Subject: Folding quadcopter for search and supply flights

Hello,

I run the air unit of a regional rescue service. We need a folding quadcopter for emergency reconnaissance: it finds people after floods and landslides, and drops supplies to them. We and our sister services would take 100 a year.

It has to carry 15 kg, camera included, and stay up for 30 minutes with that load. With the camera off, all 15 kg may hang from one point. Our loads hang on a strap that ends in a steel ring of 5 mm wire, 30 mm inside, and the pilot must be able to let it go in flight. We need steady zoom and thermal pictures, straight down and up to 120 degrees to either side.

Ready to fly, it must stand on our 2 x 2 m landing pads with nothing over the edge. Stowed, it stands on its own feet in a vehicle bay 750 mm wide, 700 mm deep and 700 mm high. Two people lift it, so no more than 25 kg with batteries and camera but without the load. One person in gloves changes the batteries without tools, and no battery may weigh over 6 kg.

We fly in rain, and in heat up to 40 °C. Landings are rough: a touchdown at 2 m/s on one end of one side of the landing gear must not break it. If the computer that handles the pictures fails, the pilot must still be able to steer, stop the motors and bring it home.

We mend our aircraft ourselves, in a small workshop with hand tools. Propellers, motors and legs break first. We can pay about €25,000 for each aircraft with its camera and one set of batteries.

Regards,
Head of air operations

---

## What the brief asks of the rotors

The pieces add up to about 21 kg. With leads, and 15 kg of payload that includes the camera, the aircraft takes off at 36.25 kg, or 356 N. Each rotor hovers at 89 N. I size the structure for 150 N a rotor, a reserve of 4 x 150 / 356 = 1.7.

Other load cases:
- fold joint: 150 N x 0.423 m = 64 N m; I proof it at 150 N m
- cargo point: 15 kg at 1.7 g = 250 N
- landing gear: 2 m/s on one skid's end

## Rotor size between pad, bay and battery

Hover power is 5,300 W, and goes with one over the rotor's diameter.

| Option | At the brief's limits | Result |
|---|---|---|
| Four 700 mm rotors | 5,300 x 860 / 700 = 6,500 W; 2,664 Wh last 25 minutes | too short |
| Four 860 mm rotors | 30 minutes; 1,779 mm over the tips | chosen |
| Four 970 mm rotors | fill the 2 m pad; arms 78 mm longer, about 750 mm deep when folded | too deep for the bay |
| Eight 860 mm rotors in pairs | survive a motor failure, but add 3 kg of bought parts: under 27 minutes | too short, too dear |

The 1,300 mm wheelbase leaves 59 mm between neighbouring discs. Each blade turns on its own bolt and folds back along the arm.

## Four arms that pass each other

| Fold | What happens | Result |
|---|---|---|
| Straight down | a motor 423 mm from a pin 340 mm up ends below the floor | no |
| Upright pins | front and rear tubes cross at the same height | clash |
| Pins tilted 20 degrees | front motors rise 142 mm, rear ones sink 142 mm | chosen |

The rear arms are the front ones upside down, with their rotors underneath. One set of arm parts therefore serves all corners; only the pods, their antennas and the hand of the blades differ.

A latch needs clearance to close, and the rotor would magnify it. I use a screwed sleeve. Its M50 x 2 thread bridges a half-shell tongue on the root and the socket on the tube, and a 45 degree seat pulls the two faces together. Nine turns move it 18 mm, past the tongue's end, with four turns still engaged. A sprung catch stops it from unscrewing. I estimate 335 MPa at the proof load against a yield of 480 for 7075-T6; this is to be tested.

Disc springs clamp the hinge's dry bronze flanges with 2 kN: 2 faces x 2,000 N x 4.5 mm x 0.28 = 5 N m. An arm's weight gives about 2, so it stays where it is let go.

The tube is 40 x 37 mm carbon. Where it leaves the socket, 150 N x 357 mm / 1,683 mm³ = 32 MPa.

## Drives

| Axis | Needs | Has |
|---|---|---|
| Rotor, hover | 4.25 N m (estimate) | 4.6 N m rated |
| Rotor, 150 N | 7.1 N m; at 0.095 N m/A, 75 A | 7.2 N m peak; 80 A controller |
| Gimbal pitch | camera up to 5 mm out of balance: 0.25 kg x 5 mm = 0.012 N m | 0.1 N m |
| Gimbal roll | the pitch motor sits to one side: 0.044 kg x 34 mm = 0.015 N m | 0.1 N m |
| Gimbal yaw | about 0.03 N m when the aircraft tilts 30 degrees (estimate) | 0.1 N m |
| Cargo pin | 147 N even at a friction of 1, plus its bushes | 300 N |

The rotors are driven directly, with no gearbox to service. Two 6901 bearings carry each shaft. Air drawn through base and windings leaves by slots in the bell.

## Two packs, turned over

The 24 cells weigh 24 x 372 g = 8.9 kg, too much for one battery. Each pack holds twelve in series, 44.4 V and 1,332 Wh. The same pack, turned over, fits either side, so the operator stocks one kind. It slides in on rails onto a floating plug. Two sprung bars press on both packs, and a quarter turn frees them.

## Camera, load and landing gear

The gimbal hangs on four soft balls between two plates. It turns 150 degrees each way and tips 90. Stops protect its leads while the motors are off.

The load's ring hangs on a 6 mm pin across an 8 mm slot. A 14 mm stroke draws the pin clear. Camera and release come off without opening the frame.

Each leg ends in a 16 mm thick 7075 tongue on an M6 bolt and an M6 thumb screw. Its root yields at 970 mm³ x 480 MPa = 466 N m, and the section through a bolt hole at about 340. I estimate 250 N m in the rough touchdown.

## Making 100 a year

| Pieces | Material | Process and what it asks |
|---|---|---|
| Frame plates | glass-epoxy FR4 | routed; flat, insulating, and 0.15 kg heavier than phenolic laminate, which the leg brackets' screws would crush |
| Damper plates | phenolic laminate | routed; flat, insulating, cheaper than carbon sheet |
| Hull, lid, cradle, walls, trays, gimbal | PA12 | powder printing, no moulds; the hull is made in two lengths and bonded |
| Pods; pack cases and covers | ASA; PC-ABS V0 | injection moulding, 200 of each a year; 0.6 degrees of draft, 1.8 mm walls |
| Hinges, sleeves, motor bases, bells, hubs, leg fittings | 7075-T6 | turned and milled |
| Root blocks, motor mounts, controller lids, tees, cargo clevis | 6061-T6 | milled |
| Shafts, hinge and cargo pins | stainless 420 | turned |
| Lid mesh | 5052-H32 | laser-cut |
| Gaskets, pads; skid sleeves | foam; EPDM | cut; moulded |

Stators, magnet rings, gimbal motors, controllers, blades, carbon tubes, cells, camera core and avionics are bought.

## Rain, heat and leads

The lid's mesh lies over a closed pan that drains at the tail. A foam gasket seals the lid. A blower draws 2.5 l/s through the fins of computer and radio: 33 W / (2.5 x 1.2) = 11 K, so the air leaves at about 51 °C on a 40 °C day.

The leads from the frame to the arms run inside the tubes, with a loose coil that pays out for the fold. The packs feed one power board between the plates: 5,300 W / 44.4 V = 119 A. Radio and positioning receiver each have a lead straight to the flight controller, so steering, stop and return do not pass through the computer. The blower hangs on a fused outlet of the radio, which has its own fused lead from the power board; fed by the computer, it would stop when that fails.

## Assembly and repair

1. Build the motors, then the arms with sleeve, controller, motor and pod.
2. Equip the lower plate, set arms and walls on it, plug in, and close the upper plate.
3. Fit release, legs and pack cradle.
4. Lower the hull over its leads, plug in, and close the lid.
5. Hang the gimbal, slide in the packs, and screw on the propellers.

A propeller comes off with four screws and a leg with a bolt and a thumb screw. A motor takes four screws once its pod is down and its leads are unplugged.

## Check against the brief

| Target | Verdict |
|---|---|
| 15 kg with camera | thrust is 1.7 times weight by calculation; the 2.5 mm lower plate, which carries the cargo point, is to be tested |
| 30 minutes loaded | missed with a landing reserve: 2,664 Wh / 5,300 W = 30 minutes of hover, with nothing left; to be tested. The flight controller is set to turn home in time to land with 15 % left, which leaves 0.85 x 2,664 Wh / 5,300 W = 25.6 minutes of hover. The packs need longer cells, 0.6 kg more each, with cradle and hull to match. By the sums at the end that allows 30 minutes at 10 m/s, but still not 30 minutes of hover with that reserve. This stays open: the buyer is to say whether 30 minutes at 10 m/s will do; if not, the packs need cells with more energy per kilogram |
| Ring of 5 mm wire, release in flight | met: 8 mm slot, 8 mm of height over the pin |
| Camera straight down, 120 degrees aside | met: 90 and 150; about 40 degrees down to the side, a skid crosses the picture, and the buyer has yet to be asked whether turning the aircraft is answer enough |
| Steady pictures | to be tested |
| 2 x 2 m pad | met: 1,779 mm each way |
| Bay 750 x 700 x 700 mm | met: about 670 x 605 x 590 |
| 25 kg without load | met: about 21.85 kg with leads |
| Battery under 6 kg | met: about 5 kg, 4.5 of it cells; with the longer cells about 5.6 kg, to be confirmed by weighing |
| Battery change in gloves, no tools | to be tested |
| Rain, 40 °C | to be tested |
| 2 m/s on one skid's end | missed at the skid tube, by estimate: beside its tee, 250 N m x 214 / 238 / 375 mm³ = 600 MPa, and woven carbon bears about 570 in compression. It needs a thicker wall before release. The rest is to be tested, above all where the leg bracket's screws bear on the frame plates: 250 N m / 43 mm / 3 screws = 1.9 kN each, or 1,900 N / (4 x 2.5 mm) = 190 MPa. Phenolic laminate bears about 170, so these plates are glass-epoxy, which bears about 240 |
| Control without the computer | met by the wiring, which also keeps the blower running, but the pilot then has no picture; to be tested in flight |
| Repair with hand tools | met for propellers, motors and legs |
| €25,000 | not costed: parts and working hours must be priced before release; served by the printed hull, laminate plates, bought tubes and drives, shared arm parts and a single kind of pack |

Weak spots I accept:
- My mass budget was 19.05 kg; the pieces are about 2 kg over it.
- Unlocking the arms takes 36 turns by hand.
- A broken arm tube is bonded to its hinge socket, and its leads end inside the frame, so the hull has to come off.

I do not accept that four rotors cannot spare one: a failed motor drops 36 kg on people below. A parachute must open by itself; its mass and lowest useful height are to be worked out and tested. Nor do I accept that hover takes 92 % of the motors' rated torque, on an estimate, and that the thrust reserve shrinks in thin mountain air: stronger motors must be chosen.

The model that follows has no parachute, longer cells, stronger motors or thicker skid tubes yet, and all of them hold up its release. Of the spare 25 - 21.85 = 3.15 kg, cells take 1.2; whether parachute, stronger motors and thicker skid tubes fit into the other 1.95 kg is to be checked. With all of it used, the aircraft takes off at 39.4 kg, and thrust is 600 N / 387 N = 1.55 times weight. Hover then needs 4.25 x 39.4 / 36.25 = 4.62 N m, more than the 4.6 that the present motors are rated for.

Power grows by (39.4 / 36.25)^1.5 = 1.133, and the packs hold 2,664 x 10.1 / 8.9 = 3,020 Wh. That is 30 minutes of hover at 5,300 W x 1.133 = 6,000 W, with nothing left. At 10 m/s, an estimated 4,500 W x 1.133 = 5,100 W, 30 minutes leave 15 %.

design.py (build123d, millimetres) builds the pieces and their assembly, and ends with product, the parts list, where each made piece names the folder of its shop programs. Its other words: bodies: what moves as one, the first standing still; joins: how the copies of a body hold; joints: a tree, each at 0 in the pose drawn; stops: copies that meet at the end of a range; springs: their two ends; cables: drawn only; order: each copy with the way it comes from, and how far; show: about six seconds of the product at work; limbs: a latch, tab or flap that bends as part of its piece; carries: the load of its use; yearly: how many are made in a year; spec: the ratings, loads, sizes and flows of such a product; drives: what moves each axis; tools: tool points with their payload; balances: it walks, flies, swims or balances. Part 1 of 4:

FILE: design.py
"""Folding emergency reconnaissance quadcopter. The nose points to -y;"right" is +x."""

import functools
from math import atan2, cos, degrees, dist, hypot, radians, sin, sqrt, tan, tau

from build123d import *


# ---- Layout
WHEELBASE = 1300
ARM_Z = 340
ARM_ANGLE = 41  # off the cross axis
ARM_LENGTH = 442  # root face to motor axis
MOTOR_XY = WHEELBASE / 2 / sqrt(2)
ROOT_X = MOTOR_XY - ARM_LENGTH * cos(radians(ARM_ANGLE))
ROOT_Y = MOTOR_XY - ARM_LENGTH * sin(radians(ARM_ANGLE))
CORNERS = {"front right": (1, -1), "front left": (-1, -1), "rear right": (1, 1), "rear left": (-1, 1)}
ROTOR_PHASE = dict(zip(CORNERS, (-2, -4, 9, -10)))
SPIN = {corner: -sx * sy for corner, (sx, sy) in CORNERS.items()}  # 1: anticlockwise from above
PITCH = {2.5: 0.45, 3: 0.5, 4: 0.7, 5: 0.8, 6: 1}  # ISO metric coarse
CLEAR, CLOSE_M4 = {2.5: 2.9, 3: 3.4, 4: 4.5, 5: 5.5}, 4.3  # ISO 273 medium, and fine
PRINT_PLAY = 0.3  # a side, next to a printed face
PILOT = {2.2: 1.75, 2.9: 2.3}  # for thread-forming screws
LEAD_IN, SHOULDER_R = 0.6, 0.5
DRAFT = 0.6  # degrees, on mouldings
SLOPE = tan(radians(DRAFT))

# ---- Centre frame
FRAME_X, FRAME_Y, FRAME_H = 90, 162, 48  # half width, half length, height
PLATE_T, WALL_T, ROOT_HALF, KNEE_R = 2.5, 1.9, 28, 50
FRAME_GAP = FRAME_H - 2 * PLATE_T
BELLY_Z, DECK_Z = ARM_Z - FRAME_H / 2, ARM_Z + FRAME_H / 2
FLOOR_Z = BELLY_Z + PLATE_T
END_PEGS, SIDE_PEGS, PEG_D = (42, FRAME_Y - 5), ((FRAME_X - 5, 26), (FRAME_X - 5, 78)), 4
END_SPACER, MID_SPACER, SPACER_D, SPACER_THREAD = (42, 143), (73, 48), 8, 10
END_PANEL = (92, 26, 0.6)  # sunk into each end wall
HARNESS_WAY, HARNESS_LIP, COAMING = (32, -136, -100), 1.2, 10  # half width, from y, to y; the nose's lip lines it, and stands up against water
HATCH = (108, 96)  # the power board lifts out through it
GROMMET_HOLE, GROMMET_BORE = 14, 9  # a lead's plug passes the hole, and the slit grommet goes in after it
BLOCK_L, BLOCK_W, BLOCK_BORE = 32, 52, 38
BLOCK_FLANGE, BLOCK_RING, BLOCK_WAIST, BLOCK_LUG = 2, 22, 21, (17.3, 8.5)  # behind its flange it is a ring with four lugs
BLOCK_SCREWS = [(x, y) for x in (-7, -25) for y in (-21.5, 21.5)]
BLOCK_KEY = (-BLOCK_L / 2, 0)
FRAME_THREAD = 9

# ---- Fold joint; x runs out along the arm from the root face, the pin stands at +y
FOLD_TILT, FOLD_ANGLE = 20, 120
PIN_X, PIN_Y, PIN_D = 19, 33, 6
KNUCKLE_R, KNUCKLE_HALF, FORK_HALF, FORK_X = 8, 7, 17, 5
BUSH_D, BUSH_L, FLANGE_D, FLANGE_T = 8, 6, 12, 1
FORK_GAP = (-KNUCKLE_HALF - FLANGE_T - 0.2, KNUCKLE_HALF + FLANGE_T)
PIN_HEAD_D, PIN_HEAD_T = 16, 2.5
PIN_STEP_D, STEP_LEAD_IN, PIN_FLAT, PIN_THREAD = 11, 0.4, 6.5, 5
DISCS, DISC_WELL = (6.2, 12.5, 4.35), (13, 4.3)  # the hinge's spring stack as set, and its well
HEEL = 6  # the stop's lever
JOINT_R, SHELL_R, NEST_R, CABLE_BORE, KEY_BORE = 25.5, 24, 22, 34, 27.5
BARREL_END, BARREL_BORE, TONGUE_END = 30, 39, 47  # the socket's face bears on the step from this bore to the nest
TONGUE_FILLET, NEST_FLARE = 6.2, 17  # where the root's tongue leaves the joint face, and the degrees by which its nest opens there
SLEEVE_X = 31  # the sleeve's face
LOCK_THREAD, LOCK_PITCH, LOCK_TURNS, SOCKET_END = 50, 2, 9, 85
THREAD_X, NUT_X = (36, 64), (37.5, 68)  # over tongue and socket, and in the sleeve
THREAD_LEAD_IN, THREAD_SLACK = 1.5, 0.3  # the socket's thread is cut slack on its diameter, so the sleeve pulls on the tongue's
LOCK_SEAT_X, SLEEVE_LIP_END = 72, 77  # the socket's 45 degree seat, and the back of the sleeve's lip that bears on it
SLEEVE_R, SLEEVE_END, RIB_R, RIB_END, RIB_W, RIBS, FLUTE_R = 27.5, 86, 29.5, 72, 4, 8, 8.5
CATCH_SCREW_X, BUTTON_X, BUTTON_D = 5.5, 24, 16
NOTCH_W, NOTCH_DEPTH, TOOTH_FLANK = 4.6, 6.5, 30  # for the catch's tooth
TUBE_D, TUBE_BORE, TUBE_START = 40, 37, 25
TUBE_PIN_X, TUBE_PIN = 80, (3, 4)

# ---- Motor station; x runs out along the arm from the motor axis, z toward the rotor
MOUNT_X, MOUNT_R, MOUNT_TOP, PAD_T, PAD_HALF = (-24, 27), 22.5, 30, 4, 35
EAR_HALF, EAR_Z, SLIT_W, CLAMP_X, CLAMP_Z = 13, -32, 3, (-19, 21), -26.5
MOUNT_BAY, EAR_BAR, MOUNT_WELL, PAD_WAIST = (-14, 15), -25, (11, 10), (8, 21)  # what is milled away between its two clamp rings
KEY_X, KEY_HALF = 20, 26.5
MOTOR_SCREWS = [(x, y) for x in (-14, 14) for y in (-30.5, 30.5)]
MOTOR_D, BASE_D, BASE_T = 108, 106, 5
RIM_R, RIM_DROP = 48, 1  # the base steps down under the magnet ring, which tilts with the rotor
POST_D, POST_TOP, STACK_Z, STATOR_D, SLOTS, MAGNETS, STATOR_PIN_R = 32, 57, (38.5, 54.5), 98, 36, 42, 22
BEARING = (12, 24, 6)  # 6901
RING_Z, RING_BORE = (35.5, 57.5), 104
BELL_ROOF, BELL_TOP, BELL_FALL, BOSS_D, BOSS_TOP = 66, 67.5, 4, 44, 74  # the roof falls toward the rim
BELL_VENTS, BELL_VENT = 6, (38.5, 7, 10)  # radius, width, half angle
SHAFT_HEAD, BOSS_POCKET_D = (16, 3), 9
HUB_T, HUB_W, HUB_PCD, BLADE_PIVOT, BLADE_GAP, STRAP_T = 6, 26, 31, 34, 10.2, 3
STRAP_W = 23  # the hub screws' heads pass beside it
HUB_SCREWS = [(HUB_PCD / 2 * cos(radians(a)), HUB_PCD / 2 * sin(radians(a))) for a in range(0, 360, 90)]
NUT_SEAT, NUT_SEAT_DEPTH = (13.5, 8.2), 2.5  # under the hub, for the blades' lock nuts
SHANK_R, SHANK_T, BLADE_BORE = 12, 7.5, 8
BLADE_Z = BOSS_TOP + HUB_T + 1 + SHANK_T / 2
# radius, leading edge, chord, pitch angle, thickness, rise
BLADE_ROWS = [(40, 10, 20, 0, 6, 0), (55, 11, 22, 0, 6.6, 0), (82, 17, 42, 15, 7.5, 1), (114, 24, 66, 19, 7, 1.5), (150, 27, 76, 18, 6.2, 2.5),
              (200, 25, 70, 14, 5.2, 4), (260, 22, 61, 11, 4.4, 5), (320, 18, 51, 9, 3.6, 6), (372, 15, 42, 8, 3, 6), (403, 12, 37, 7, 2.5, 4.5),
              (420, 8, 32, 6, 2.1, 0), (430, 2, 24, 6, 1.6, -6)]
ESC_X, ESC_HALF, ESC_Z, ESC_FLOOR, ESC_BOARD_Z = (-168, -58), 24, (14, 33), 22, 29.4
ESC_LID_T, ESC_FIN_TOP, ESC_RIB_TOP = 1.5, 45, 41
ESC_PLATEAU, ESC_RIBS, ESC_BEVEL, ESC_FIN_ROOT = (-123, -68), (-159, -148, -137), 3, 13
ESC_HOLLOW, ESC_BAYS = (45, 23), ((-131, -98), (-95, -61))  # under the lid's plateau, and under the tray
ESC_LID_SCREWS = [(x, y) for x in (ESC_X[0] + 4, ESC_X[1] - 4) for y in (-20, 20)]
ESC_BOARD_SCREWS = [(x, y) for x in (-154, -72) for y in (-17.5, 17.5)]
ESC_STRAP_X, ESC_STRAP_Z = -138, 18.5
ESC_INLET_X, ESC_INLET = -150, (30, 18)  # the controller's XT90 plug passes it
PHASE_D, PHASE_X, PHASE_Y, PHASE_Z = 4.6, -61, (-6.2, 0, 6.2), 25.3  # the motor's three leads, at their sockets
COUPLER_X, COUPLER_D, COUPLER_NUT = (-4, 24), 6.4, (11, 8, 8)  # the coax's joint, on the tube's axis; its nut's place, length and flats
BUNG_X, BUNG_D, BUNG_T, BUNG_SLOT = -2, TUBE_BORE + 2, 8, 9  # the foam that holds it, and where the lamp's lead lies in its slot
# each pod is moulded in halves, so a seam runs down its middle
POD_WALL, POD_R, POD_TOP, POD_BOTTOM, POD_SCREW_SEAT = 1.8, 52, 29.7, -26, 31
# z, inner end, outer end, half width, half width of the outer end
POD_ROWS = [(POD_BOTTOM, -30, 51, 19, 12), (-12, -41, 54, 28, 17), (18, -62, 52, 34, 21), (POD_TOP, -62, 46, 34, 21)]
# z, inner edge, outer edge, half width
FIN_ROWS = [(-22, 2, 52, 14), (-34, 6, 51, 14), (-100, 31, 49.5, 11), (-118, 39, 49, 6)]
# z, middle, half length, half width
TOWER_ROWS = [(-18, 24, 30, 22), (-34, 28, 32, 27), (-58, 31, 28, 25), (-64, 33, 21.5, 21.5), (-94, 33, 20, 20), (-98, 33, 17, 17)]
LAMP_Z, LAMP_SEAT, LAMP_MOUTH, LENS_D, LENS_PLUG, LENS_DOME = -4, 58, 66, 28, 3, 5
LAMP_BOARD_D, LAMP_BOARD_T = 33, 1.6
WHIP, HELIX = (43, 5, (-106, -40)), (33, 27, (-91, -45))  # each antenna's x, diameter and ends

# ---- Landing gear; along the leg from the skid's axis
SKID_X, SKID_Z, SKID_HALF, SKID_D, LEG_D, LEG_SPLAY = 208, 17, 238, 20, 30, 18
LEG_SPAN, LEG_SHOULDER, LEG_BOLTS = (15, 305), 311, (326, 346)
CUP_D, CUP_L, TONGUE_D, TONGUE_T, TONGUE_L = 34, 44, 26, 16, 43
TONGUE_BLEND, TONGUE_ROOT_R, LEG_BOLT_HOLE = (-3, 4), 2, 6.2
TEE_D, TEE_TOP, TEE_HALF, TEE_R, TEE_BOLTS = 35, 48, 24, 13, (25, 39)
BRACKET_X, BRACKET_HALF, BRACKET_SLOT_X, BRACKET_SCREWS = (66, 118), 15, 86, ((71, 0), (80, -9), (80, 9))
FOOT_L, FOOT_START, FOOT_RIBS, FOOT_BORE = 100, 141, 7, SKID_D - 1

# ---- Hull
HULL_X, NOSE_Y, TAIL_Y, BULKHEAD_Y, WAIST_X, HULL_WALL = 88, -183, 177, -92, 62, 2
TRAY_Z, SEAM_Z, LID_Z = 500, 528, 541
LAP = 8  # the hull is printed in two lengths
CHIN_Y, CHIN_LEAN = -163, 10
HULL_CORNER = ((70, 0), (81, 7), (HULL_X, 20))  # x, and how far from the end
# z, half width of the front face, then the cheek's, the side's and the heel's corner, and the half width at the bulkhead
NOSE_ROWS = [(DECK_Z, 50, (86, -138), (HULL_X, -135), (HULL_X, -112), WAIST_X), (386, 48, (86, -139), (HULL_X, -136), (HULL_X, -112), WAIST_X),
             (402, 46, (61, -151), (WAIST_X, -148), (WAIST_X, -128), WAIST_X), (462, 41, (60, -164), (WAIST_X, -161), (WAIST_X, -128), WAIST_X),
             (483, 37, (41, -181), (WAIST_X, -162), (WAIST_X, -128), WAIST_X), (TRAY_Z, 57, (62, -181), (HULL_X, -163), (HULL_X, -128), HULL_X),
             (512, 70, (81, -176), (HULL_X, -163), (HULL_X, -128), HULL_X), (SEAM_Z, 70, (81, -176), (HULL_X, -163), (HULL_X, -128), HULL_X)]
WINDOW, WINDOW_Z, SIDE_WINDOW_Y, PILOT_CAMERA_Z, PILOT_LENS_D = (28, 14), 513, 15, 485, 16
VENT = [(-155, 460), (-116, 463), (-139, 409)]
LID_SCREWS = [(s * x, y) for s in (-1, 1) for x, y in ((74, -160), (78, -54), (78, 60), (74, 154))]
LID_HOLE, LID_WELL = 3.8, 6.5  # wide, as lid and hull are printed apart
GASKET, GASKET_T, GASKET_GAP, LID_LIP, LEDGE_T = (2.2, 5.2), 3, 2, (5.5, 6.7), 1.5  # gasket and lip lie so far inside the hull's edge
MESH_EDGE, MESH_T, MESH_PITCH, MESH_HOLE = [(46, -116), (61, -82), (61, 6), (32, 84), (20, 122)], 1, 9, 6.4
MESH_SCREWS = [(x, y) for x in (-52, 52) for y in (-54, 4)]
LID_DRAIN = (14, 4)
TRAY_DRAINS, MODULE_PAD = [(x, y) for x in (-82, 82) for y in (-76, 125)], 2
EXHAUST, HOOD_WALL, BAFFLE_Y, BAFFLE_HALF = ((21, 48.5), (156, 174)), 1.5, 60, 73.2  # the air's way out through the tray's floor, and the lid's baffle
SPLASH_X, SPLASH_T, BULKHEAD_RIBS, BULKHEAD_RIB = 52, 1.2, (-36, 36), (2, 8)  # inside the nose
SPINE_SCREWS, SPINE_HALF, CRADLE_T = (-84, 0, 150), 4.5, 4
FC_Y, FC_DAMPERS, FC_TRAY, FC_TRAY_T, GEL_H = -48, (24, 20), (64, 54), 2, 6
# middle, size, and half the distance between the two screws of each bought module
COMPUTER, RADIO = ((-26, 48), (80, 56, 22), 20), ((44, 48), (56, 50, 16), 18)
BLOWER, RECEIVER = ((48, 117), (60, 60, 18), 24), ((-40, 118), (44, 44, 14), 16)
BLOWER_INLET, BLOWER_OUTLET = 38, ((-27, -3), (2, 16))
CONVERTER_12, CONVERTER_5, DOWN_CAMERA = ((28, 114), (52, 26, 14), 8), ((16, 144), (26, 22, 11), 7), ((0, 72), (30, 36, 18), 14)
FLIGHT_CONTROLLER = ((0, FC_Y), (40, 50, 15), 12)
BOARD_SIZE, BOARD_T, BOARD_POSTS, BOARD_HOLE, POST_H = (104, 92), 2, (45, 14), 3.2, 10
BOARD_Z = FLOOR_Z + POST_H
ARM_PLUG_X, ARM_PINS_Y, ARM_PIN_PITCH, ARM_PLUG = 39, 33, 10.9, (21, 10.4, 32)  # XT90PW
PACK_INLET_X, PACK_PADS_Y, PACK_PAD_PITCH = 14, -38, 14  # where the packs' leads are soldered in
# the power board's small sockets; those of the arms stand in all four corners, the converters' on both sides
SOCKETS = {"arm bus": (40, 22), "arm lamp": (30, 22), "5 V": (13, 26), "12 V": (21, 36), "trunk": (0, 0), "gimbal": (0, -24), "cargo": (-18, -22),
           "computer": (11.5, -24), "radio": (20, -24)}

# ---- Packs; z from the pack's middle
PACK_Z, PACK_HALF, PACK_Y, PACK_X, PACK_SPLIT, PACK_WALL = 432, 64, (-88, 165.7), (5, 104), 84, 1.8
PACK_KEY_X, PACK_KEY_W, KEY_SLOT_W, RAIL_HALF = 58, 3, 3.8, 7
MOUTH_L, MOUTH_FLARE, PACK_LEAD_IN = 12, 3, 2  # the rails' mouths, and the bevel on the pack's inner front edge
PACK_SCREWS = [(y, s * z) for s in (-1, 1) for y, z in ((-82.4, 44), (160.1, 57))]
COVER_PROUD, COVER_SKIRT, COVER_LAND = 1.2, 4, 0.8  # the cover laps over the case's rim
MEMBRANE, MEMBRANE_X, FASCIA, FASCIA_Y = (13, 62, 0.3, 1), 92, (17, 77, 0.5, 2), -76  # behind the cover's vents, and behind its button and lamps
CELL, CELLS, CELL_AT, CELL_BLOCK = (92, 205, 9), 12, (53.1, 52.5), 4  # a pad lies after every fourth cell
CELL_PAD, PAD_FITTED, END_PAD, END_PAD_X = (84, 196, 10, 3), 6.4, (24, 90, 12, 3), 26
STACK_PLATE, BAND_W, BAND_T, BANDS = (*CELL[:2], 0.5, 2), 25, 0.3, (-75, 0, 75)
BMS_Y, BMS_T, CASE_RIB, RIB_WINDOW = -63, 1.6, 1, 57  # the pack board's back, and the ribs that hold it
PLUG_X, PLUG_TIP, PLUG_HALF, PLUG_KEY, PLUG_EARS, SOCKET_EARS = 28, -74, (5, 13), 3.5, (-23, 20), 31
PLUG_FLOAT = 0.75  # each way, more than a pack has in its rails
STOP_X, STOP_HALF, PLUG_SEAL, PLUG_SEAL_W, SEAL_LAND = (52, 56), 60, (25, 80, 4, 7), 5, 1.5  # on the bulkhead
HANDLE_HALF, HANDLE_OUT, HANDLE_W = 45, 28, 14  # the clear opening, and the width that the fingers bear on
LOCK_OFF, LOCK_HALF, LOCK_ARM, LOCK_HUB, LOCK_REACH, LOCK_CREST = 36, 26, (-3.5, 1.5), 8, 17, 1.2
LOCK_SINK, LOCK_LIFT, LOCK_BEVEL, RAIL_END = 1.5, 3, (6, 3.2), 166.5  # a turn bar's play each way from its seat, and the bevel that lifts it
LOCK_SEAT = PACK_Y[1] - SLOPE * (PACK_KEY_X - LOCK_REACH)
LOCK_Y = LOCK_SEAT - LOCK_SINK  # the spine's end
LOCK_SPRING = {"wire": 1.4, "outer": 8, "active_coils": 10, "free_length": 27, "fitted_length": 22}
LOCK_Z = (PACK_Z - LOCK_OFF, PACK_Z + LOCK_OFF)
SHOULDER_D, SHOULDER_L, SHOULDER_THREAD = 4, 6, 4.5  # DIN 923 M3
GRIP = (PACK_SPLIT - COVER_SKIRT - 0.5 - PACK_KEY_X, 64, 1)
COVER_LINES = [[(-34, 45), (27, 45), (73, 25), (153, 25)], [(-43, 26), (34, 26), (79, 8), (153, 8)], [(-45, -30), (39, -30), (76, -10), (147, -10)],
               [(-26, -41), (47, -41), (82, -21), (143, -21)], [(-67, 31), (-53, 51)], *([(-27, z), (30, z)] for z in (8, -5, -18))]

# ---- Payload; gimbal and belly box come off, and the aircraft also flies without them
GIMBAL_Y, CAMERA_Z, BALL_R, BALL_SIDE, BALL_FACE = -145, 206, 44, 39, -37
BALL_FLAT, IDLER_X = 26, 41.75  # the floor of the pitch motor's pocket, and the idler's boss
STANDOFFS, STANDOFF_H = [(x, y) for x in (-53, 53) for y in (-143, -89)], 6
DAMPERS, DAMPER_H, DAMPER_PLATE_T = [(x, y) for x in (-44, 44) for y in (-157, -106)], 20, 2
UPPER_DAMPER_Z = BELLY_Z - STANDOFF_H - DAMPER_PLATE_T
LOWER_DAMPER_Z = UPPER_DAMPER_Z - DAMPER_H - DAMPER_PLATE_T
GIMBAL_MOTOR_D, GIMBAL_MOTOR_L, GIMBAL_PCD, GIMBAL_BORE = 35, 16, 20, 6
GIMBAL_SCREWS = [(GIMBAL_PCD / 2 * cos(radians(a)), GIMBAL_PCD / 2 * sin(radians(a))) for a in range(45, 360, 90)]
ROLL_Y, CHEEK_X = 71, 47.5  # the roll motor's back and the fork's outside, from the ball's centre
YAW_TOP = LOWER_DAMPER_Z - GIMBAL_MOTOR_L - CAMERA_Z
BALL_SCREWS = [(10, -27), (10, 27)]
# Each axis has stops a little past its range, so that its leads cannot be wound up while the motors are off.
YAW_STOP, STOP_TAB, STOP_GAP = (0, GIMBAL_Y - 22.5), 5, 0.6  # the stop screw, the plate round it, and the air over a lug
YAW_FINGER, ROLL_FINGER, PITCH_FINGER = (5, 18.5, 23), (6, 18.5, 25), (3, 11, 17)  # half width, and from and to which radius
ROLL_LUG, PITCH_LUG, ROLL_LUG_HALF = (-12, -8), (-8.5, -4.5), 4.5  # the faces of the two lugs that each finger meets, and how far a roll lug stands out
LEAD_SLIT, PLUG_WAY = 1.6, 7  # a gimbal lead is laid in through the slit, and its plug passes the hole
WIRING_BOX = ((0, -153), (66, 22, 15), 26)
CARGO_Z, CARGO_BOTTOM, CARGO_STROKE, CARGO_PIN, CARGO_PIN_Y = 291, 282, 14, 6, (-20, 9)
CARGO_BUSH_D, ACTUATOR_HALF = 8, 16
HARDPOINT, HARDPOINT_FLANGE, HARDPOINT_SLOT = (22, 24), (43, 4), 8
HARDPOINT_SCREWS, COVER_SCREWS = [(x, y) for x in (-16.5, 16.5) for y in (-7, 7)], [(-7.5, 8), (7.5, -8)]
ACTUATOR_SCREWS, ACTUATOR_EAR = [(x, -56) for x in (-20.5, 20.5)], (50, 10, 3)
PLATE_NUTS = {4: (6.4, 8.7, 2), 3: (4.2, 5.6, 1.5)}  # broaching nuts: hole, body and height
CARGO_SOCKET_D, CARGO_FLANGE, CARGO_PLUG = 8, (12, 2), (10, 20, 7)  # M8 connector; the plug's diameter, length and thread
BELLY_BOX = (38, -80, 31)

X, Y, Z = Vector(1, 0, 0), Vector(0, 1, 0), Vector(0, 0, 1)
CUT, KEEP = Mode.SUBTRACT, Mode.INTERSECT


# ================================================================ Sketches and plain features

def at_x(x):
    return Plane.YZ.offset(x)


def at_y(y):
    """Sketches in x and z; extrusions run toward -y."""
    return Plane.XZ.offset(-y)


def at_z(z):
    return Plane.XY.offset(z)


def outline(points, plane=Plane.XY):
    """A closed outline; a third number rounds that corner."""
    with BuildSketch(plane) as sketch:
        Polygon(*[p[:2] for p in points], align=None)
        for p in points:
            if len(p) > 2:
                fillet(sketch.vertices().sort_by_distance((p[0], p[1], 0))[0], p[2])
    return sketch.sketch


def both_sides(half):
    """A half outline at +x and its mirror image."""
    return [*half, *((-p[0], *p[1:]) for p in reversed(half))]


def four(x, y):
    return [(sx * x, sy * y) for sx, sy in CORNERS.values()]


def span(half):
    return -half, half


def rectangle(x, y):
    return [(x[0], y[0]), (x[1], y[0]), (x[1], y[1]), (x[0], y[1])]


def block(x, y, z, mode=Mode.ADD):
    """A box between pairs of coordinates."""
    low, size = [min(p) for p in (x, y, z)], [abs(p[1] - p[0]) for p in (x, y, z)]
    add(Solid.make_box(*size, Plane(tuple(low))), mode=mode)


def bosses(points, along, d, length, mode=Mode.ADD):
    add([Solid.make_cylinder(d / 2, length, Plane(p, z_dir=along)) for p in points], mode=mode)


def holes(points, along, d, depth):
    bosses(points, along, d, depth, CUT)


def lead_in(at, along, d, size=LEAD_IN):
    """Chamfers the mouth of a bore."""
    add(Solid.make_cone(d / 2 + size, d / 2 - 0.1, size + 0.1, Plane(at, z_dir=along)), mode=CUT)


def drilled(table):
    """Holes from a table. A tapped one has its major diameter over the thread, and its core below."""
    for h in table:
        holes([h["at"]], h["along"], h["d"], h["depth"])
        if "tap" in h:
            holes([h["at"]], h["along"], h["tap"], h["tap_depth"])


def tapped(at, along, d, depth, through=False):
    return dict(at=tuple(at), along=tuple(along), d=round(d - PITCH[d], 2), depth=depth + (0 if through else 3 * PITCH[d]), tap=d, tap_depth=depth)


def plain(at, along, d, depth):
    return dict(at=tuple(at), along=tuple(along), d=d, depth=depth)


def reamed(at, along, d, depth):
    return dict(plain(at, along, d, depth), ream=True)


def lifted(points, z):
    return [(x, y, z) for x, y in points]


def turn_z(profile, mode=Mode.ADD):
    """Revolves (r, z) points about z."""
    revolve(outline(profile, Plane.XZ), Axis.Z, mode=mode)


def turn_x(profile, mode=Mode.ADD):
    """Revolves (x, r) points about x."""
    revolve(outline(profile), Axis.X, mode=mode)


def faceted(rows):
    """A solid through rings of (x, y, z) corners."""
    return Solid.make_loft([Wire.make_polygon(ring) for ring in rows], ruled=True)


# ================================================================ Places

def aim(at, head):
    """Puts a part's +z along head."""
    return Plane(at, z_dir=head).location


def arm_place(sx, sy):
    """But for their pods, the rear arms are the front ones upside down."""
    heading = degrees(atan2(sy * sin(radians(ARM_ANGLE)), sx * cos(radians(ARM_ANGLE))))
    return Pos(sx * ROOT_X, sy * ROOT_Y, ARM_Z) * Rot(0, 0, heading) * Rot(0 if sy < 0 else 180, 0, 0)


ARMS = [arm_place(*corner) for corner in CORNERS.values()]
HINGES = [arm * Rot(FOLD_TILT if sx > 0 else 180 - FOLD_TILT, 0, 0) for arm, (sx, _) in zip(ARMS, CORNERS.values())]
MOTORS = [arm * Pos(ARM_LENGTH, 0, 0) for arm in ARMS]
ROTORS = [motor * Rot(0, 0, 90 - sy * phase) for motor, (_, sy), phase in zip(MOTORS, CORNERS.values(), ROTOR_PHASE.values())]
PIVOTS = [rotor * Rot(0, 0, a) * Pos(BLADE_PIVOT, 0, 0) for rotor in ROTORS for a in (0, 180)]
BLADES = [pivot * Pos(0, 0, BLADE_Z) * Rot(0 if k < 4 else 180, 0, 0) for k, pivot in enumerate(PIVOTS)]
LAMPS = [motor * Plane((LAMP_SEAT, 0, LAMP_Z), x_dir=Y, z_dir=X).location for motor in MOTORS]
SIDES = [Rot(0, 0, 0), Rot(0, 0, 180)]
LEGS = [side * Pos(SKID_X, 0, SKID_Z) * Rot(0, -LEG_SPLAY, 0) for side in SIDES]
PACKS = [Pos(0, 0, PACK_Z), Pos(0, 0, PACK_Z) * Rot(0, 180, 0)]
CAMERA = Pos(0, GIMBAL_Y, CAMERA_Z)
GIMBAL_MOTORS = [CAMERA * Pos(0, 0, YAW_TOP + GIMBAL_MOTOR_L) * Rot(180, 0, 0), CAMERA * Pos(0, ROLL_Y, 0) * Rot(90, 0, 0),
                 CAMERA * Pos(BALL_FLAT + GIMBAL_MOTOR_L, 0, 0) * Rot(0, -90, 0)]
WINDOWS = [Plane(at, x_dir=Z.cross(out), z_dir=out).location for at, out in (
    ((0, NOSE_Y + HULL_WALL, WINDOW_Z), -Y), ((HULL_X - HULL_WALL, SIDE_WINDOW_Y, WINDOW_Z), X),
    ((HULL_WALL - HULL_X, SIDE_WINDOW_Y, WINDOW_Z), -X), ((0, TAIL_Y - HULL_WALL, WINDOW_Z), Y))]


def point(place, *p):
    return tuple((place * Pos(*p)).position)


def each(places, *inner):
    """Every inner place within every outer one."""
    return [place * spot for place in places for spot in inner]


def each_point(places, *points):
    return [point(place, *p) for place in places for p in points]


def way(place, direction):
    return tuple(Vector(point(place, *direction)) - place.position)


def module_screws(module):
    (x, y), _, half = module
    return [(x, y - half), (x, y + half)]


SPACERS = four(*END_SPACER) + four(*MID_SPACER)
ROOT_SCREWS = [point(arm, x, y, 0)[:2] for arm in ARMS for x, y in BLOCK_SCREWS]
ROOT_KEYS = [point(arm, *BLOCK_KEY, 0)[:2] for arm in ARMS]
LEG_SCREWS = [(s * x, y) for s in (1, -1) for x, y in BRACKET_SCREWS]
PEGS = four(*END_PEGS) + [p for peg in SIDE_PEGS for p in four(*peg)]
CONVERTERS_12, CONVERTERS_5 = ([((s * x, y), *rest) for s in (1, -1)] for (x, y), *rest in (CONVERTER_12, CONVERTER_5))
BELLY_MODULE_SCREWS = [p for module in (*CONVERTERS_12, *CONVERTERS_5, DOWN_CAMERA) for p in module_screws(module)]
TRAY_MODULE_SCREWS = [p for module in (COMPUTER, BLOWER, RADIO, RECEIVER) for p in module_screws(module)]
WIRING_BOX_SCREWS = [(s * WIRING_BOX[2], WIRING_BOX[0][1]) for s in (-1, 1)]
GIMBAL_LEAD, CARGO_LEAD = (0, -92), (-26, -70)  # where these leads pass the lower plate


# ================================================================ Centre frame

def frame_corners(inset=0):
    """The rear right quarter of the frame's edge: side knee, the root's two tips, end knee."""
    c, s, half = cos(radians(ARM_ANGLE)), sin(radians(ARM_ANGLE)), ROOT_HALF - inset
    side, end = (ROOT_X + half * s, ROOT_Y - half * c), (ROOT_X - half * s, ROOT_Y + half * c)
    x, y, r = FRAME_X - inset, FRAME_Y - inset, KNEE_R + inset
    return [(x, side[1] - (side[0] - x) * s / c, r), side, end, (end[0] - (end[1] - y) * c / s, y, r)]


def frame_outline():
    quarter = frame_corners()
    return outline(both_sides([*((p[0], -p[1], *p[2:]) for p in reversed(quarter)), *quarter]))


FRAME_HOLES = [(ROOT_SCREWS + ROOT_KEYS + LEG_SCREWS, CLOSE_M4), (SPACERS + PEGS, CLEAR[4])]
LOWER_PLATE_HOLES = FRAME_HOLES + [(HARDPOINT_SCREWS, PLATE_NUTS[4][0]), (ACTUATOR_SCREWS, PLATE_NUTS[3][0]), (four(*BOARD_POSTS) + STANDOFFS + BELLY_MODULE_SCREWS, CLEAR[3]),
                                   ([GIMBAL_LEAD], GROMMET_HOLE), ([CARGO_LEAD], CARGO_SOCKET_D + 0.2)]


def make_lower_plate():
    with BuildPart() as plate:
        extrude(frame_outline(), PLATE_T)
        for points, d in LOWER_PLATE_HOLES:
            holes(lifted(points, 0), Z, d, PLATE_T)
        holes([(*DOWN_CAMERA[0], 0)], Z, 20, PLATE_T)  # the landing camera looks through
    return plate.part


def harness_way(z, more=0):
    half, y0, y1 = HARNESS_WAY
    return outline(both_sides([(half + more, y0 - more, 8 + more), (half + more, y1 + more, 8 + more)]), at_z(z))


def make_upper_plate():
    with BuildPart() as plate:
        extrude(frame_outline(), PLATE_T)
        for points, d in FRAME_HOLES:
            holes(lifted(points, 0), Z, d, PLATE_T)
        extrude(harness_way(0, HARNESS_LIP + PRINT_PLAY), PLATE_T, mode=CUT)
        extrude(outline([(x, y, 6) for x, y in rectangle(*(span(side / 2) for side in HATCH))]), PLATE_T, mode=CUT)
    return plate.part


def wall_pegs(points):
    """Posts behind a wall, whose ends stand in the plates."""
    bosses(lifted(points, -FRAME_GAP / 2), Z, 7.5, FRAME_GAP)
    bosses(lifted(points, -FRAME_H / 2 + 0.2), Z, PEG_D, FRAME_H - 0.4)


def make_end_wall():
    out, inner = frame_corners()[:1:-1], frame_corners(WALL_T)[:1:-1]
    with BuildPart() as wall:
        extrude(outline(both_sides([*out, *reversed(inner)])), FRAME_GAP / 2, both=True)
        wall_pegs([(s * END_PEGS[0], END_PEGS[1]) for s in (-1, 1)])
        with BuildSketch(at_y(FRAME_Y)):
            RectangleRounded(*END_PANEL[:2], 3)
        extrude(amount=END_PANEL[2], mode=CUT)
    return wall.part


def make_side_wall():
    start = BRACKET_HALF + 0.2
    with BuildPart() as wall:
        edge = [(FRAME_X, start), *frame_corners()[:2], *frame_corners(WALL_T)[1::-1], (FRAME_X - WALL_T, start)]
        extrude(outline(edge), FRAME_GAP / 2, both=True)
        wall_pegs(SIDE_PEGS)
    return wall.part


SPACER_HOLES = [tapped((0, 0, 0), Z, 4, SPACER_THREAD), tapped((0, 0, FRAME_GAP), -Z, 4, SPACER_THREAD)]


def make_frame_spacer():
    with BuildPart() as spacer:
        bosses([(0, 0, 0)], Z, SPACER_D, FRAME_GAP)
        drilled(SPACER_HOLES)
    return spacer.part


BLOCK_HOLES = [*(tapped((x, y, s * FRAME_GAP / 2), -s * Z, 4, FRAME_THREAD) for s in (1, -1) for x, y in BLOCK_SCREWS),
               *(plain((*BLOCK_KEY, s * FRAME_GAP / 2), -s * Z, CLEAR[4], 4) for s in (1, -1))]


def make_root_block():
    (lug_y, lug_z), side, top = BLOCK_LUG, BLOCK_W / 2, FRAME_GAP / 2
    with BuildPart() as root:
        with BuildSketch(at_x(-BLOCK_L)) as section:
            Circle(BLOCK_RING)
            Rectangle(2 * BLOCK_WAIST, FRAME_GAP, mode=KEEP)
            Rectangle(2 * BLOCK_WAIST, 2 * lug_z)
            with Locations(four((side + lug_y) / 2, (top + lug_z) / 2)):
                Rectangle(side - lug_y, top - lug_z)
            fillet([v for v in section.vertices() if lug_y - 0.1 < abs(v.X) < side - 0.1 and abs(v.Y) < top - 0.1], 3.2)
        extrude(amount=BLOCK_L - BLOCK_FLANGE)
        block((-BLOCK_FLANGE, 0), span(side), span(top))
        holes([(0, 0, 0)], -X, BLOCK_BORE, BLOCK_L)
        lead_in((0, 0, 0), -X, BLOCK_BORE)
        drilled(BLOCK_HOLES)
    return root.part


# ================================================================ Fold joint

SPIGOT_R = BLOCK_BORE / 2 - 0.04
THREAD_R, PILOT_R = LOCK_THREAD / 2, LOCK_THREAD / 2 - THREAD_LEAD_IN
THREAD_NECK = [(BARREL_END, JOINT_R), (BARREL_END + JOINT_R - THREAD_R, THREAD_R)]
ROOT_OUTSIDE = [(-BLOCK_L, SPIGOT_R - 0.5), (0.5 - BLOCK_L, SPIGOT_R), (0, SPIGOT_R), (0, JOINT_R), *THREAD_NECK,
                (TONGUE_END - THREAD_LEAD_IN, THREAD_R), (TONGUE_END, PILOT_R)]
KEY_BAND = [(BLOCK_KEY[0] + x, d / 2) for x, d in ((7, CABLE_BORE), (4, KEY_BORE), (-4, KEY_BORE), (-7, CABLE_BORE))]  # wall for the key screws' threads
ROOT_INSIDE = [(TONGUE_END, NEST_R + 0.1), (PIN_X, NEST_R + 0.1), (PIN_X, BARREL_BORE / 2), (4, BARREL_BORE / 2), (2, CABLE_BORE / 2), *KEY_BAND,
               (-BLOCK_L, CABLE_BORE / 2)]
FORK_SLOT_X = PIN_X - KNUCKLE_R - 0.2
HEAD_Z = (-FORK_HALF - SHOULDER_R, -FORK_HALF - SHOULDER_R - PIN_HEAD_T)  # the pin's head stands clear of its cheek
LEDGE_X, WELL_Z = PIN_X - PIN_FLAT - 0.1, FORK_HALF - DISC_WELL[1]
PIN_BORE, STEP_BORE = (reamed((PIN_X, PIN_Y, -FORK_HALF), Z, d, FORK_HALF + end) for d, end in ((PIN_D, FORK_HALF), (PIN_STEP_D, FORK_GAP[0])))
BUSH_BORE, WELL_MOUTH = reamed((PIN_X, PIN_Y, KNUCKLE_HALF), -Z, BUSH_D, 2 * KNUCKLE_HALF), (PIN_X, PIN_Y, FORK_HALF)
# one pair of key holes serves a right arm, the other a left one
ROOT_HOLES = [*(tapped(point(Rot(a, 0, 0), BLOCK_KEY[0], 0, SPIGOT_R), way(Rot(a, 0, 0), -Z), 4, 5.5, True) for t in span(FOLD_TILT) for a in (t, t + 180)),
              tapped((CATCH_SCREW_X, -JOINT_R, 0), Y, 3, 7, True)]


def lug_on_barrel(x, radius, sides, blend, reach=PIN_Y):
    """A barrel's section with a lug that reaches out to the pin, blended in."""
    with BuildSketch(at_x(x)) as sketch:
        Circle(radius)
        Polygon(*rectangle((0, reach), sides), align=None)
        fillet([v for v in sketch.vertices() if min(abs(v.Y - z) for z in sides) < 0.01 and v.X < radius], blend)
    return sketch.sketch


def knuckle(web, blend):
    """The round end about the pin, on its web."""
    with BuildSketch() as sketch:
        Polygon(*web, align=None)
        with Locations((PIN_X, PIN_Y)):
            Circle(KNUCKLE_R)
        fillet(sketch.vertices().sort_by_distance((PIN_X, PIN_Y - KNUCKLE_R, 0))[0], blend)
    return sketch.sketch


def make_hinge_root():
    """Bonded and keyed into its block. Its tongue, a half shell, lies over the socket under the lock sleeve.
    The socket's thread runs on over it in one helix, timed from the joint face."""
    top = PIN_Y + KNUCKLE_R
    with BuildPart() as root:
        turn_x([(-BLOCK_L, 0), *ROOT_OUTSIDE, (TONGUE_END, 0)])
        extrude(outline([(PIN_X, -0.1, TONGUE_FILLET), (TONGUE_END, -0.1), (TONGUE_END, JOINT_R), (PIN_X, JOINT_R)]), JOINT_R, both=True, mode=CUT)
        extrude(lug_on_barrel(FORK_X, JOINT_R, span(FORK_HALF), 6.5), PIN_X - FORK_X)
        extrude(lug_on_barrel(FORK_X, JOINT_R, (HEAD_Z[1], FORK_HALF), 6.5, top), LEDGE_X - FORK_X)  # this ledge keeps the pin from turning
        extrude(knuckle([(FORK_X, 15), (PIN_X, 15), (PIN_X, top), (FORK_X, top)], 2.2), FORK_HALF, both=True)
        block((FORK_SLOT_X, PIN_X + KNUCKLE_R), (0, top), FORK_GAP, CUT)
        turn_x([(TONGUE_END, 0), *ROOT_INSIDE, (-BLOCK_L, 0)], CUT)
        drilled([PIN_BORE, STEP_BORE, *ROOT_HOLES])
        holes([WELL_MOUTH], -Z, *DISC_WELL)
        lead_in(STEP_BORE["at"], Z, PIN_STEP_D, STEP_LEAD_IN)
    return root.part


def swung(x, y):
    """Where a point of the folded knuckle, measured from the pin, lies when the arm is straight."""
    return point(Pos(PIN_X, PIN_Y) * Rot(0, 0, -FOLD_ANGLE), x, y, 0)[:2]


HEEL_TIP = swung(FORK_SLOT_X - PIN_X, HEEL)
NEST_CUTTER, NEST_END, FLARE_END = 12.4, TONGUE_END + 0.5, PIN_X + TONGUE_FILLET
SOCKET_OUTSIDE = [(PIN_X, SHELL_R), (HEEL_TIP[0], SHELL_R), (HEEL_TIP[0], JOINT_R), *THREAD_NECK, (THREAD_X[1] - THREAD_LEAD_IN, THREAD_R),
                  (THREAD_X[1], PILOT_R), (LOCK_SEAT_X, PILOT_R), (LOCK_SEAT_X + PILOT_R - NEST_R, NEST_R), (SOCKET_END, NEST_R)]
SOCKET_INSIDE = [(SOCKET_END, TUBE_D / 2 + 0.6), (SOCKET_END - 0.5, TUBE_D / 2 + 0.1), (TUBE_START, TUBE_D / 2 + 0.1),
                 (TUBE_START, TUBE_BORE / 2), (PIN_X, TUBE_BORE / 2)]
# one pair of pin holes serves a right arm, the other a left one
SOCKET_HOLES = [reamed(point(Rot(a, 0, 0), TUBE_PIN_X, NEST_R, 0), way(Rot(a, 0, 0), -Y), TUBE_PIN[0], 2.5) for t in span(FOLD_TILT) for a in (t, t + 180)]


def make_hinge_socket():
    """Bonded to the tube; two pins clock it, and back the bond up. The heel on its knuckle ends the fold."""
    with BuildPart() as socket:
        turn_x([(PIN_X, 0), *SOCKET_OUTSIDE, (SOCKET_END, 0)])
        extrude(lug_on_barrel(PIN_X, SHELL_R, span(KNUCKLE_HALF), 2.2), HEEL_TIP[0] - PIN_X)
        extrude(knuckle([(PIN_X, 15), (HEEL_TIP[0], 15), HEEL_TIP, swung(0.02 - KNUCKLE_R, 0), (PIN_X, PIN_Y)], 4.2), KNUCKLE_HALF, both=True)
        for r, flare, end in ((NEST_R, 0, NEST_END), (NEST_R - SHOULDER_R, NEST_FLARE, FLARE_END)):  # the tongue's nest, and room for its fillets
            with BuildSketch(at_x(PIN_X)):
                SlotArc(Edge.make_circle(r + NEST_CUTTER / 2, start_angle=90 - flare, end_angle=270 + flare), NEST_CUTTER)
            extrude(amount=end - PIN_X, mode=CUT)
        turn_x([(SOCKET_END, 0), *SOCKET_INSIDE, (PIN_X, 0)], CUT)
        drilled([BUSH_BORE, *SOCKET_HOLES])
        lead_in(BUSH_BORE["at"], -Z, BUSH_D)
        lead_in((PIN_X, 0, 0), X, TUBE_BORE)
    return socket.part


PIN_R, STEP_R, HINGE_NUT_Z = PIN_D / 2 - 0.015, PIN_STEP_D / 2 - 0.015, WELL_Z + DISCS[2] + 1
PIN_THREAD_Z = (FORK_HALF + 0.8, FORK_HALF + 8.5)
PIN_PROFILE = [(PIN_THREAD / 2 - 0.5, PIN_THREAD_Z[1]), (PIN_THREAD / 2, PIN_THREAD_Z[1] - 0.5), (PIN_THREAD / 2, FORK_HALF - 0.2), (PIN_R, FORK_HALF - 0.7),
               (PIN_R, -FORK_GAP[1], SHOULDER_R), (STEP_R - 0.3, -FORK_GAP[1]), (STEP_R, -FORK_GAP[1] - 0.3), (STEP_R, HEAD_Z[0], SHOULDER_R),
               (PIN_HEAD_D / 2, HEAD_Z[0]), (PIN_HEAD_D / 2, HEAD_Z[1])]


def make_hinge_pin():
    """Nut and disc springs draw its step against the knuckle, and that against the far cheek, with 2 kN.
    The two dry flanges then hold about 5 N m, where an arm's weight gives 2: an arm stays wherever it is let go."""
    with BuildPart() as pin:
        turn_z([(0, PIN_PROFILE[0][1]), *PIN_PROFILE, (0, HEAD_Z[1])])
        block((-PIN_HEAD_D, -PIN_FLAT), span(PIN_HEAD_D), HEAD_Z, CUT)
    return pin.part


SLEEVE_MOUTH_R, SLEEVE_CORE_R, SLEEVE_LIP_R = THREAD_R + 0.3, THREAD_R - LOCK_PITCH / 2, NEST_R + 0.2
SLEEVE_OUTSIDE = [(SLEEVE_X, RIB_R - 0.5), (SLEEVE_X + 0.5, RIB_R), (RIB_END, RIB_R), (RIB_END + 4, SLEEVE_R), (SLEEVE_END - 4, SLEEVE_R), (SLEEVE_END, SHELL_R + 1.5)]
SLEEVE_INSIDE = [(SLEEVE_END, SHELL_R + 0.3), (SLEEVE_LIP_END, SHELL_R + 0.3), (SLEEVE_LIP_END, SLEEVE_LIP_R),
                 *((LOCK_SEAT_X + PILOT_R - r, r) for r in (SLEEVE_LIP_R, SLEEVE_CORE_R)), (NUT_X[1], SLEEVE_CORE_R), (NUT_X[1], THREAD_R),
                 (NUT_X[0], THREAD_R), (NUT_X[0] + THREAD_R - SLEEVE_MOUTH_R, SLEEVE_MOUTH_R), (SLEEVE_X, SLEEVE_MOUTH_R)]


def make_lock_sleeve():
    """Runs from the socket's thread onto the tongue's, and its lip then presses the socket against the root. Thread and seat are greased.
    Backed off for folding, it still has four turns on its thread."""
    with BuildPart() as sleeve:
        turn_x([*SLEEVE_OUTSIDE, *SLEEVE_INSIDE])
        with BuildSketch(at_x(SLEEVE_X)):  # flutes between the grip ribs
            reach = SLEEVE_R + FLUTE_R
            half = 180 / RIBS - degrees((RIB_W / 2 + 5.2) / RIB_R)
            for k in range(RIBS):
                SlotArc(Edge.make_circle(reach, start_angle=360 * k / RIBS - half, end_angle=360 * k / RIBS + half), 2 * FLUTE_R)
        extrude(amount=RIB_END + 4 - SLEEVE_X, mode=CUT)
        with BuildSketch(at_x(SLEEVE_X)):
            with PolarLocations(JOINT_R, RIBS):
                Rectangle(10, NOTCH_W)
        extrude(amount=NOTCH_DEPTH, mode=CUT)
    return sleeve.part


CATCH_TOP, CATCH_SEAT, CATCH_ROOT, CATCH_LEAF, CATCH_LIFT = RIB_R + 1.7, RIB_R + 2.7, 10, 1.3, 10


def make_sleeve_catch():
    """A leaf whose tooth lies in a notch of the sleeve, so that vibration cannot unscrew it.
    Its slanted flank clicks over as the sleeve is tightened; the square one holds until a thumb lifts the button."""
    tooth, under, half = SLEEVE_X + 0.6, CATCH_LEAF - CATCH_TOP, NOTCH_W / 2 - PRINT_PLAY
    flank = [(y, (y + SLEEVE_R) * tan(radians(TOOTH_FLANK)) - half) for y in (under, 1.1 - SLEEVE_R)]
    with BuildPart() as catch:
        block((1, CATCH_ROOT), (-CATCH_SEAT, -22), span(6))
        holes([(0, 0, 0)], X, 2 * JOINT_R, 12)
        block((CATCH_ROOT, tooth + 3), (-CATCH_TOP, under), span(6))
        bosses([(BUTTON_X, under, 0)], -Y, BUTTON_D, 2)
        extrude(outline([*flank, *((y, half) for y, _ in reversed(flank))], at_x(tooth + 1.5)), 1.5, both=True)
        holes([(CATCH_SCREW_X, 0, 0)], -Y, CLEAR[3], CATCH_SEAT)
    return catch.part


def inlet_shape(x, z, less):
    with BuildSketch(at_z(z)) as sketch:
        with Locations((x, 0)):
            SlotOverall(*(size - 2 * less for size in ESC_INLET))
    return sketch.sketch

def make_arm_tube():
    """Its cross holes at both ends are drilled in one jig, and so set the rotor's axis."""
    with BuildPart() as tube:
        end = ARM_LENGTH + MOUNT_X[1]
        turn_x([(TUBE_START, TUBE_BORE / 2), (TUBE_START, TUBE_D / 2), (end, TUBE_D / 2), (end, TUBE_BORE / 2)])
        extrude(inlet_shape(ARM_LENGTH + ESC_INLET_X, 0, 0), TUBE_D, mode=CUT)
        holes([(TUBE_PIN_X, -TUBE_D, 0)], Y, TUBE_PIN[0] + 0.05, 2 * TUBE_D)
        holes([(ARM_LENGTH + KEY_X, -TUBE_D, 0)], Y, 4.2, 2 * TUBE_D)
    return tube.part


# ================================================================ Motor station

MOUNT_HOLES = [*(tapped((KEY_X, s * KEY_HALF, 0), -s * Y, 4, 7.5, True) for s in (1, -1)),
               *(tapped((x, EAR_HALF, CLAMP_Z), -Y, 4, EAR_HALF, True) for x in CLAMP_X),
               *(plain((x, -EAR_HALF, CLAMP_Z), Y, CLEAR[4], EAR_HALF) for x in CLAMP_X)]
PAD_HOLES = [plain((x, y, MOUNT_TOP), -Z, CLEAR[4], PAD_T) for x, y in MOTOR_SCREWS]


def make_motor_mount():
    """Two slit clamp rings round the tube, joined by the motor's pad and by two bars. The well in the pad gives room to the shaft's end screw."""
    under, (waist_x, waist_y), (x0, x1) = MOUNT_TOP - PAD_T, PAD_WAIST, MOUNT_X
    with BuildPart() as mount:
        with BuildSketch(at_x(MOUNT_X[0])) as section:
            Circle(MOUNT_R)
            Rectangle(2 * KEY_HALF, 9)
            Polygon(*both_sides([(EAR_HALF, EAR_Z), (EAR_HALF, 0)]), align=None)
            Polygon(*both_sides([(15, 0), (15, under), (PAD_HALF, under), (PAD_HALF, MOUNT_TOP)]), align=None)
            fillet([v for v in section.vertices() if abs(hypot(v.X, v.Y) - MOUNT_R) < 0.01 or abs(abs(v.X) - 15) < 0.01], 3.2)
            Circle(TUBE_D / 2, mode=CUT)
        extrude(amount=MOUNT_X[1] - MOUNT_X[0])
        extrude(outline([(*p, 4.2) for p in rectangle(MOUNT_BAY, (EAR_BAR, under))], at_y(0)), PAD_HALF, both=True, mode=CUT)
        extrude(outline([(*p, 4.2) for p in rectangle(*map(span, MOUNT_WELL))], at_z(EAR_Z)), MOUNT_TOP - EAR_Z, mode=CUT)
        for flip in (Pos(), Rot(0, 0, 180)):
            extrude(flip * outline([(-waist_x, PAD_HALF), (-waist_x, waist_y, 4.2), (waist_x, waist_y, 4.2), (waist_x, PAD_HALF)], at_z(under)), PAD_T, dir=Z, mode=CUT)
        for end, screw in ((x0, MOTOR_SCREWS[0][0] - 4), (x1, MOTOR_SCREWS[-1][0] + 4)):  # the pad's corners
            for s in (1, -1):
                extrude(outline([(screw, s * PAD_HALF), (end, s * PAD_HALF), (end, s * waist_y)], at_z(under)), PAD_T, dir=Z, mode=CUT)
        block(MOUNT_X, span(SLIT_W / 2), (EAR_Z, 0), CUT)
        drilled(PAD_HOLES + MOUNT_HOLES)
        lead_in((MOUNT_X[0], 0, 0), X, TUBE_D)
    return mount.part


BASE_TOP = MOUNT_TOP + BASE_T
BASE_OUTSIDE = [(BASE_D / 2, MOUNT_TOP), (BASE_D / 2, BASE_TOP - RIM_DROP), (RIM_R + RIM_DROP, BASE_TOP - RIM_DROP), (RIM_R, BASE_TOP),
                (POST_D / 2 + 2, BASE_TOP), (POST_D / 2 + 2, STACK_Z[0]), (POST_D / 2, STACK_Z[0]), (POST_D / 2, POST_TOP - 0.5), (POST_D / 2 - 0.5, POST_TOP)]
SEAT_R, BEARING_Z = BEARING[1] / 2 - 0.008, (MOUNT_TOP, POST_TOP - BEARING[2])  # N7
BASE_INSIDE = [(SEAT_R + 0.3, POST_TOP), (SEAT_R, POST_TOP - 0.3), (SEAT_R, BEARING_Z[1]), (SEAT_R - 1.5, BEARING_Z[1]), (SEAT_R - 1.5, MOUNT_TOP + BEARING[2]),
               (SEAT_R, MOUNT_TOP + BEARING[2]), (SEAT_R, MOUNT_TOP + 0.3), (SEAT_R + 0.3, MOUNT_TOP)]
BASE_VENTS = [(44.5, 13, a, 18) for a in range(0, 360, 60)] + [(27.5, 16, a, 31) for a in (0, 180)]  # radius, width, middle, half angle
BASE_HOLES = [*(tapped((x, y, MOUNT_TOP), Z, 4, BASE_T, True) for x, y in MOTOR_SCREWS), reamed((0, STATOR_PIN_R, MOUNT_TOP), Z, 3, BASE_T)]


def make_motor_base():
    with BuildPart() as base:
        turn_z([*BASE_OUTSIDE, *BASE_INSIDE])
        with BuildSketch(at_z(MOUNT_TOP)):
            for r, width, middle, half in BASE_VENTS:
                SlotArc(Edge.make_circle(r, start_angle=middle - half, end_angle=middle + half), width)
        extrude(amount=BASE_T, mode=CUT)
        drilled(BASE_HOLES)
    return base.part


def make_stator():
    """Bought wound: a stack of teeth with their coils, on a spoked carrier."""
    z0, z1 = STACK_Z
    with BuildPart() as stator:
        with BuildSketch(at_z(z0)):
            Circle(37)
            Circle(32, mode=CUT)
            Circle(POST_D / 2 + 2.5)
            with PolarLocations(25, 6, 90):
                Rectangle(16, 6)
            with PolarLocations(STATOR_D / 2 - 7, SLOTS):
                Rectangle(13, 3)
            with PolarLocations(STATOR_D / 2 - 0.9, SLOTS):
                Rectangle(1.5, 6.8)
            Circle(POST_D / 2 + 0.02, mode=CUT)
        extrude(amount=z1 - z0)
        with BuildSketch(at_z(z0 - 2.5)):
            with PolarLocations(42.2, SLOTS):
                Rectangle(9.4, 5.8)
        extrude(amount=z1 - z0 + 5)
        holes([(0, STATOR_PIN_R, z0)], Z, 3.1, 6)
    return stator.part


def make_magnet_ring():
    """Bought with its magnets bonded in."""
    with BuildPart() as ring:
        turn_z([(RING_BORE / 2, RING_Z[0]), (MOTOR_D / 2, RING_Z[0]), (MOTOR_D / 2, RING_Z[1]), (RING_BORE / 2, RING_Z[1])])
        with BuildSketch(at_z(STACK_Z[0])):
            with PolarLocations(STATOR_D / 2 + 2.1, MAGNETS):
                Rectangle(3, 6)
        extrude(amount=STACK_Z[1] - STACK_Z[0])
    return ring.part


BELL_LIP, BELL_SPIGOT_R = RING_Z[1] - 2.5, RING_BORE / 2 - 0.04
BELL_UNDER = [(BEARING[0] / 2, BELL_ROOF), (BOSS_D / 2 + 3, BELL_ROOF), (RING_BORE / 2 - 1.5, BELL_ROOF - BELL_FALL), (RING_BORE / 2 - 1.5, BELL_LIP),
              (BELL_SPIGOT_R - 0.3, BELL_LIP), (BELL_SPIGOT_R, BELL_LIP + 0.3), (BELL_SPIGOT_R, RING_Z[1]), (MOTOR_D / 2, RING_Z[1])]
BELL_OVER = [(MOTOR_D / 2, BELL_TOP - BELL_FALL - 1.2), (MOTOR_D / 2 - 1.2, BELL_TOP - BELL_FALL), (BOSS_D / 2 + 3, BELL_TOP), (BOSS_D / 2, BELL_TOP + 3),
             (BOSS_D / 2, BOSS_TOP)]
BELL_MOUTH = [(BEARING[0] / 2 + LEAD_IN, BOSS_TOP), (BEARING[0] / 2, BOSS_TOP - LEAD_IN)]
BELL_HOLES = [*(tapped((x, y, BOSS_TOP), -Z, 4, BOSS_TOP - BELL_ROOF, True) for x, y in HUB_SCREWS),
              *(plain(point(Rot(0, 0, 45), x, y, BOSS_TOP), -Z, BOSS_POCKET_D, BOSS_TOP - BELL_ROOF) for x, y in HUB_SCREWS)]


def make_motor_bell():
    """Its slots fling out the air that comes through base and windings; on a hanging motor they also let the rain out."""
    r, width, half = BELL_VENT
    with BuildPart() as bell:
        turn_z([*BELL_UNDER, *BELL_OVER, *BELL_MOUTH])
        with BuildSketch(at_z(RING_Z[1])):
            for k in range(BELL_VENTS):
                middle = 360 * (k + 0.5) / BELL_VENTS
                SlotArc(Edge.make_circle(r, start_angle=middle - half, end_angle=middle + half), width)
        extrude(amount=BELL_TOP - RING_Z[1], mode=CUT)
        drilled(BELL_HOLES)
    return bell.part


SHAFT_END, JOURNAL_R, SHAFT_PRESS_R = MOUNT_TOP + 0.3, BEARING[0] / 2, BEARING[0] / 2 + 0.02
HEAD_R, HEAD_TOP = SHAFT_HEAD[0] / 2 - 0.02, BOSS_TOP + SHAFT_HEAD[1]
SHAFT_PROFILE = [(JOURNAL_R - 0.5, SHAFT_END), (JOURNAL_R, SHAFT_END + 0.5), (JOURNAL_R, BELL_ROOF - 1), (SHAFT_PRESS_R, BELL_ROOF - 0.5),
                 (SHAFT_PRESS_R, BOSS_TOP, SHOULDER_R), (HEAD_R, BOSS_TOP), (HEAD_R, HEAD_TOP - LEAD_IN), (HEAD_R - LEAD_IN, HEAD_TOP)]
SHAFT_HOLE = tapped((0, 0, SHAFT_END), Z, 5, 11)


def make_motor_shaft():
    """Its head carries the thrust from the bell and centres the hub."""
    with BuildPart() as shaft:
        turn_z([(0, SHAFT_END), *SHAFT_PROFILE, (0, HEAD_TOP)])
        drilled([SHAFT_HOLE])
    return shaft.part


def make_ring(bore, outside, height):
    with BuildPart() as ring:
        turn_z([(bore / 2, 0), (outside / 2, 0), (outside / 2, height), (bore / 2, height)])
    return ring.part


SHAFT_SPACER, BLADE_BUSH = (12.1, 15.5, BELL_ROOF - POST_TOP), (5.2, BLADE_BORE - 0.08, BLADE_GAP)
BEARING_SPACER = (*SHAFT_SPACER[:2], BEARING_Z[1] - BEARING_Z[0] - BEARING[2])


def make_shaft_spacer():
    return make_ring(*SHAFT_SPACER)


def make_bearing_spacer():
    return make_ring(*BEARING_SPACER)
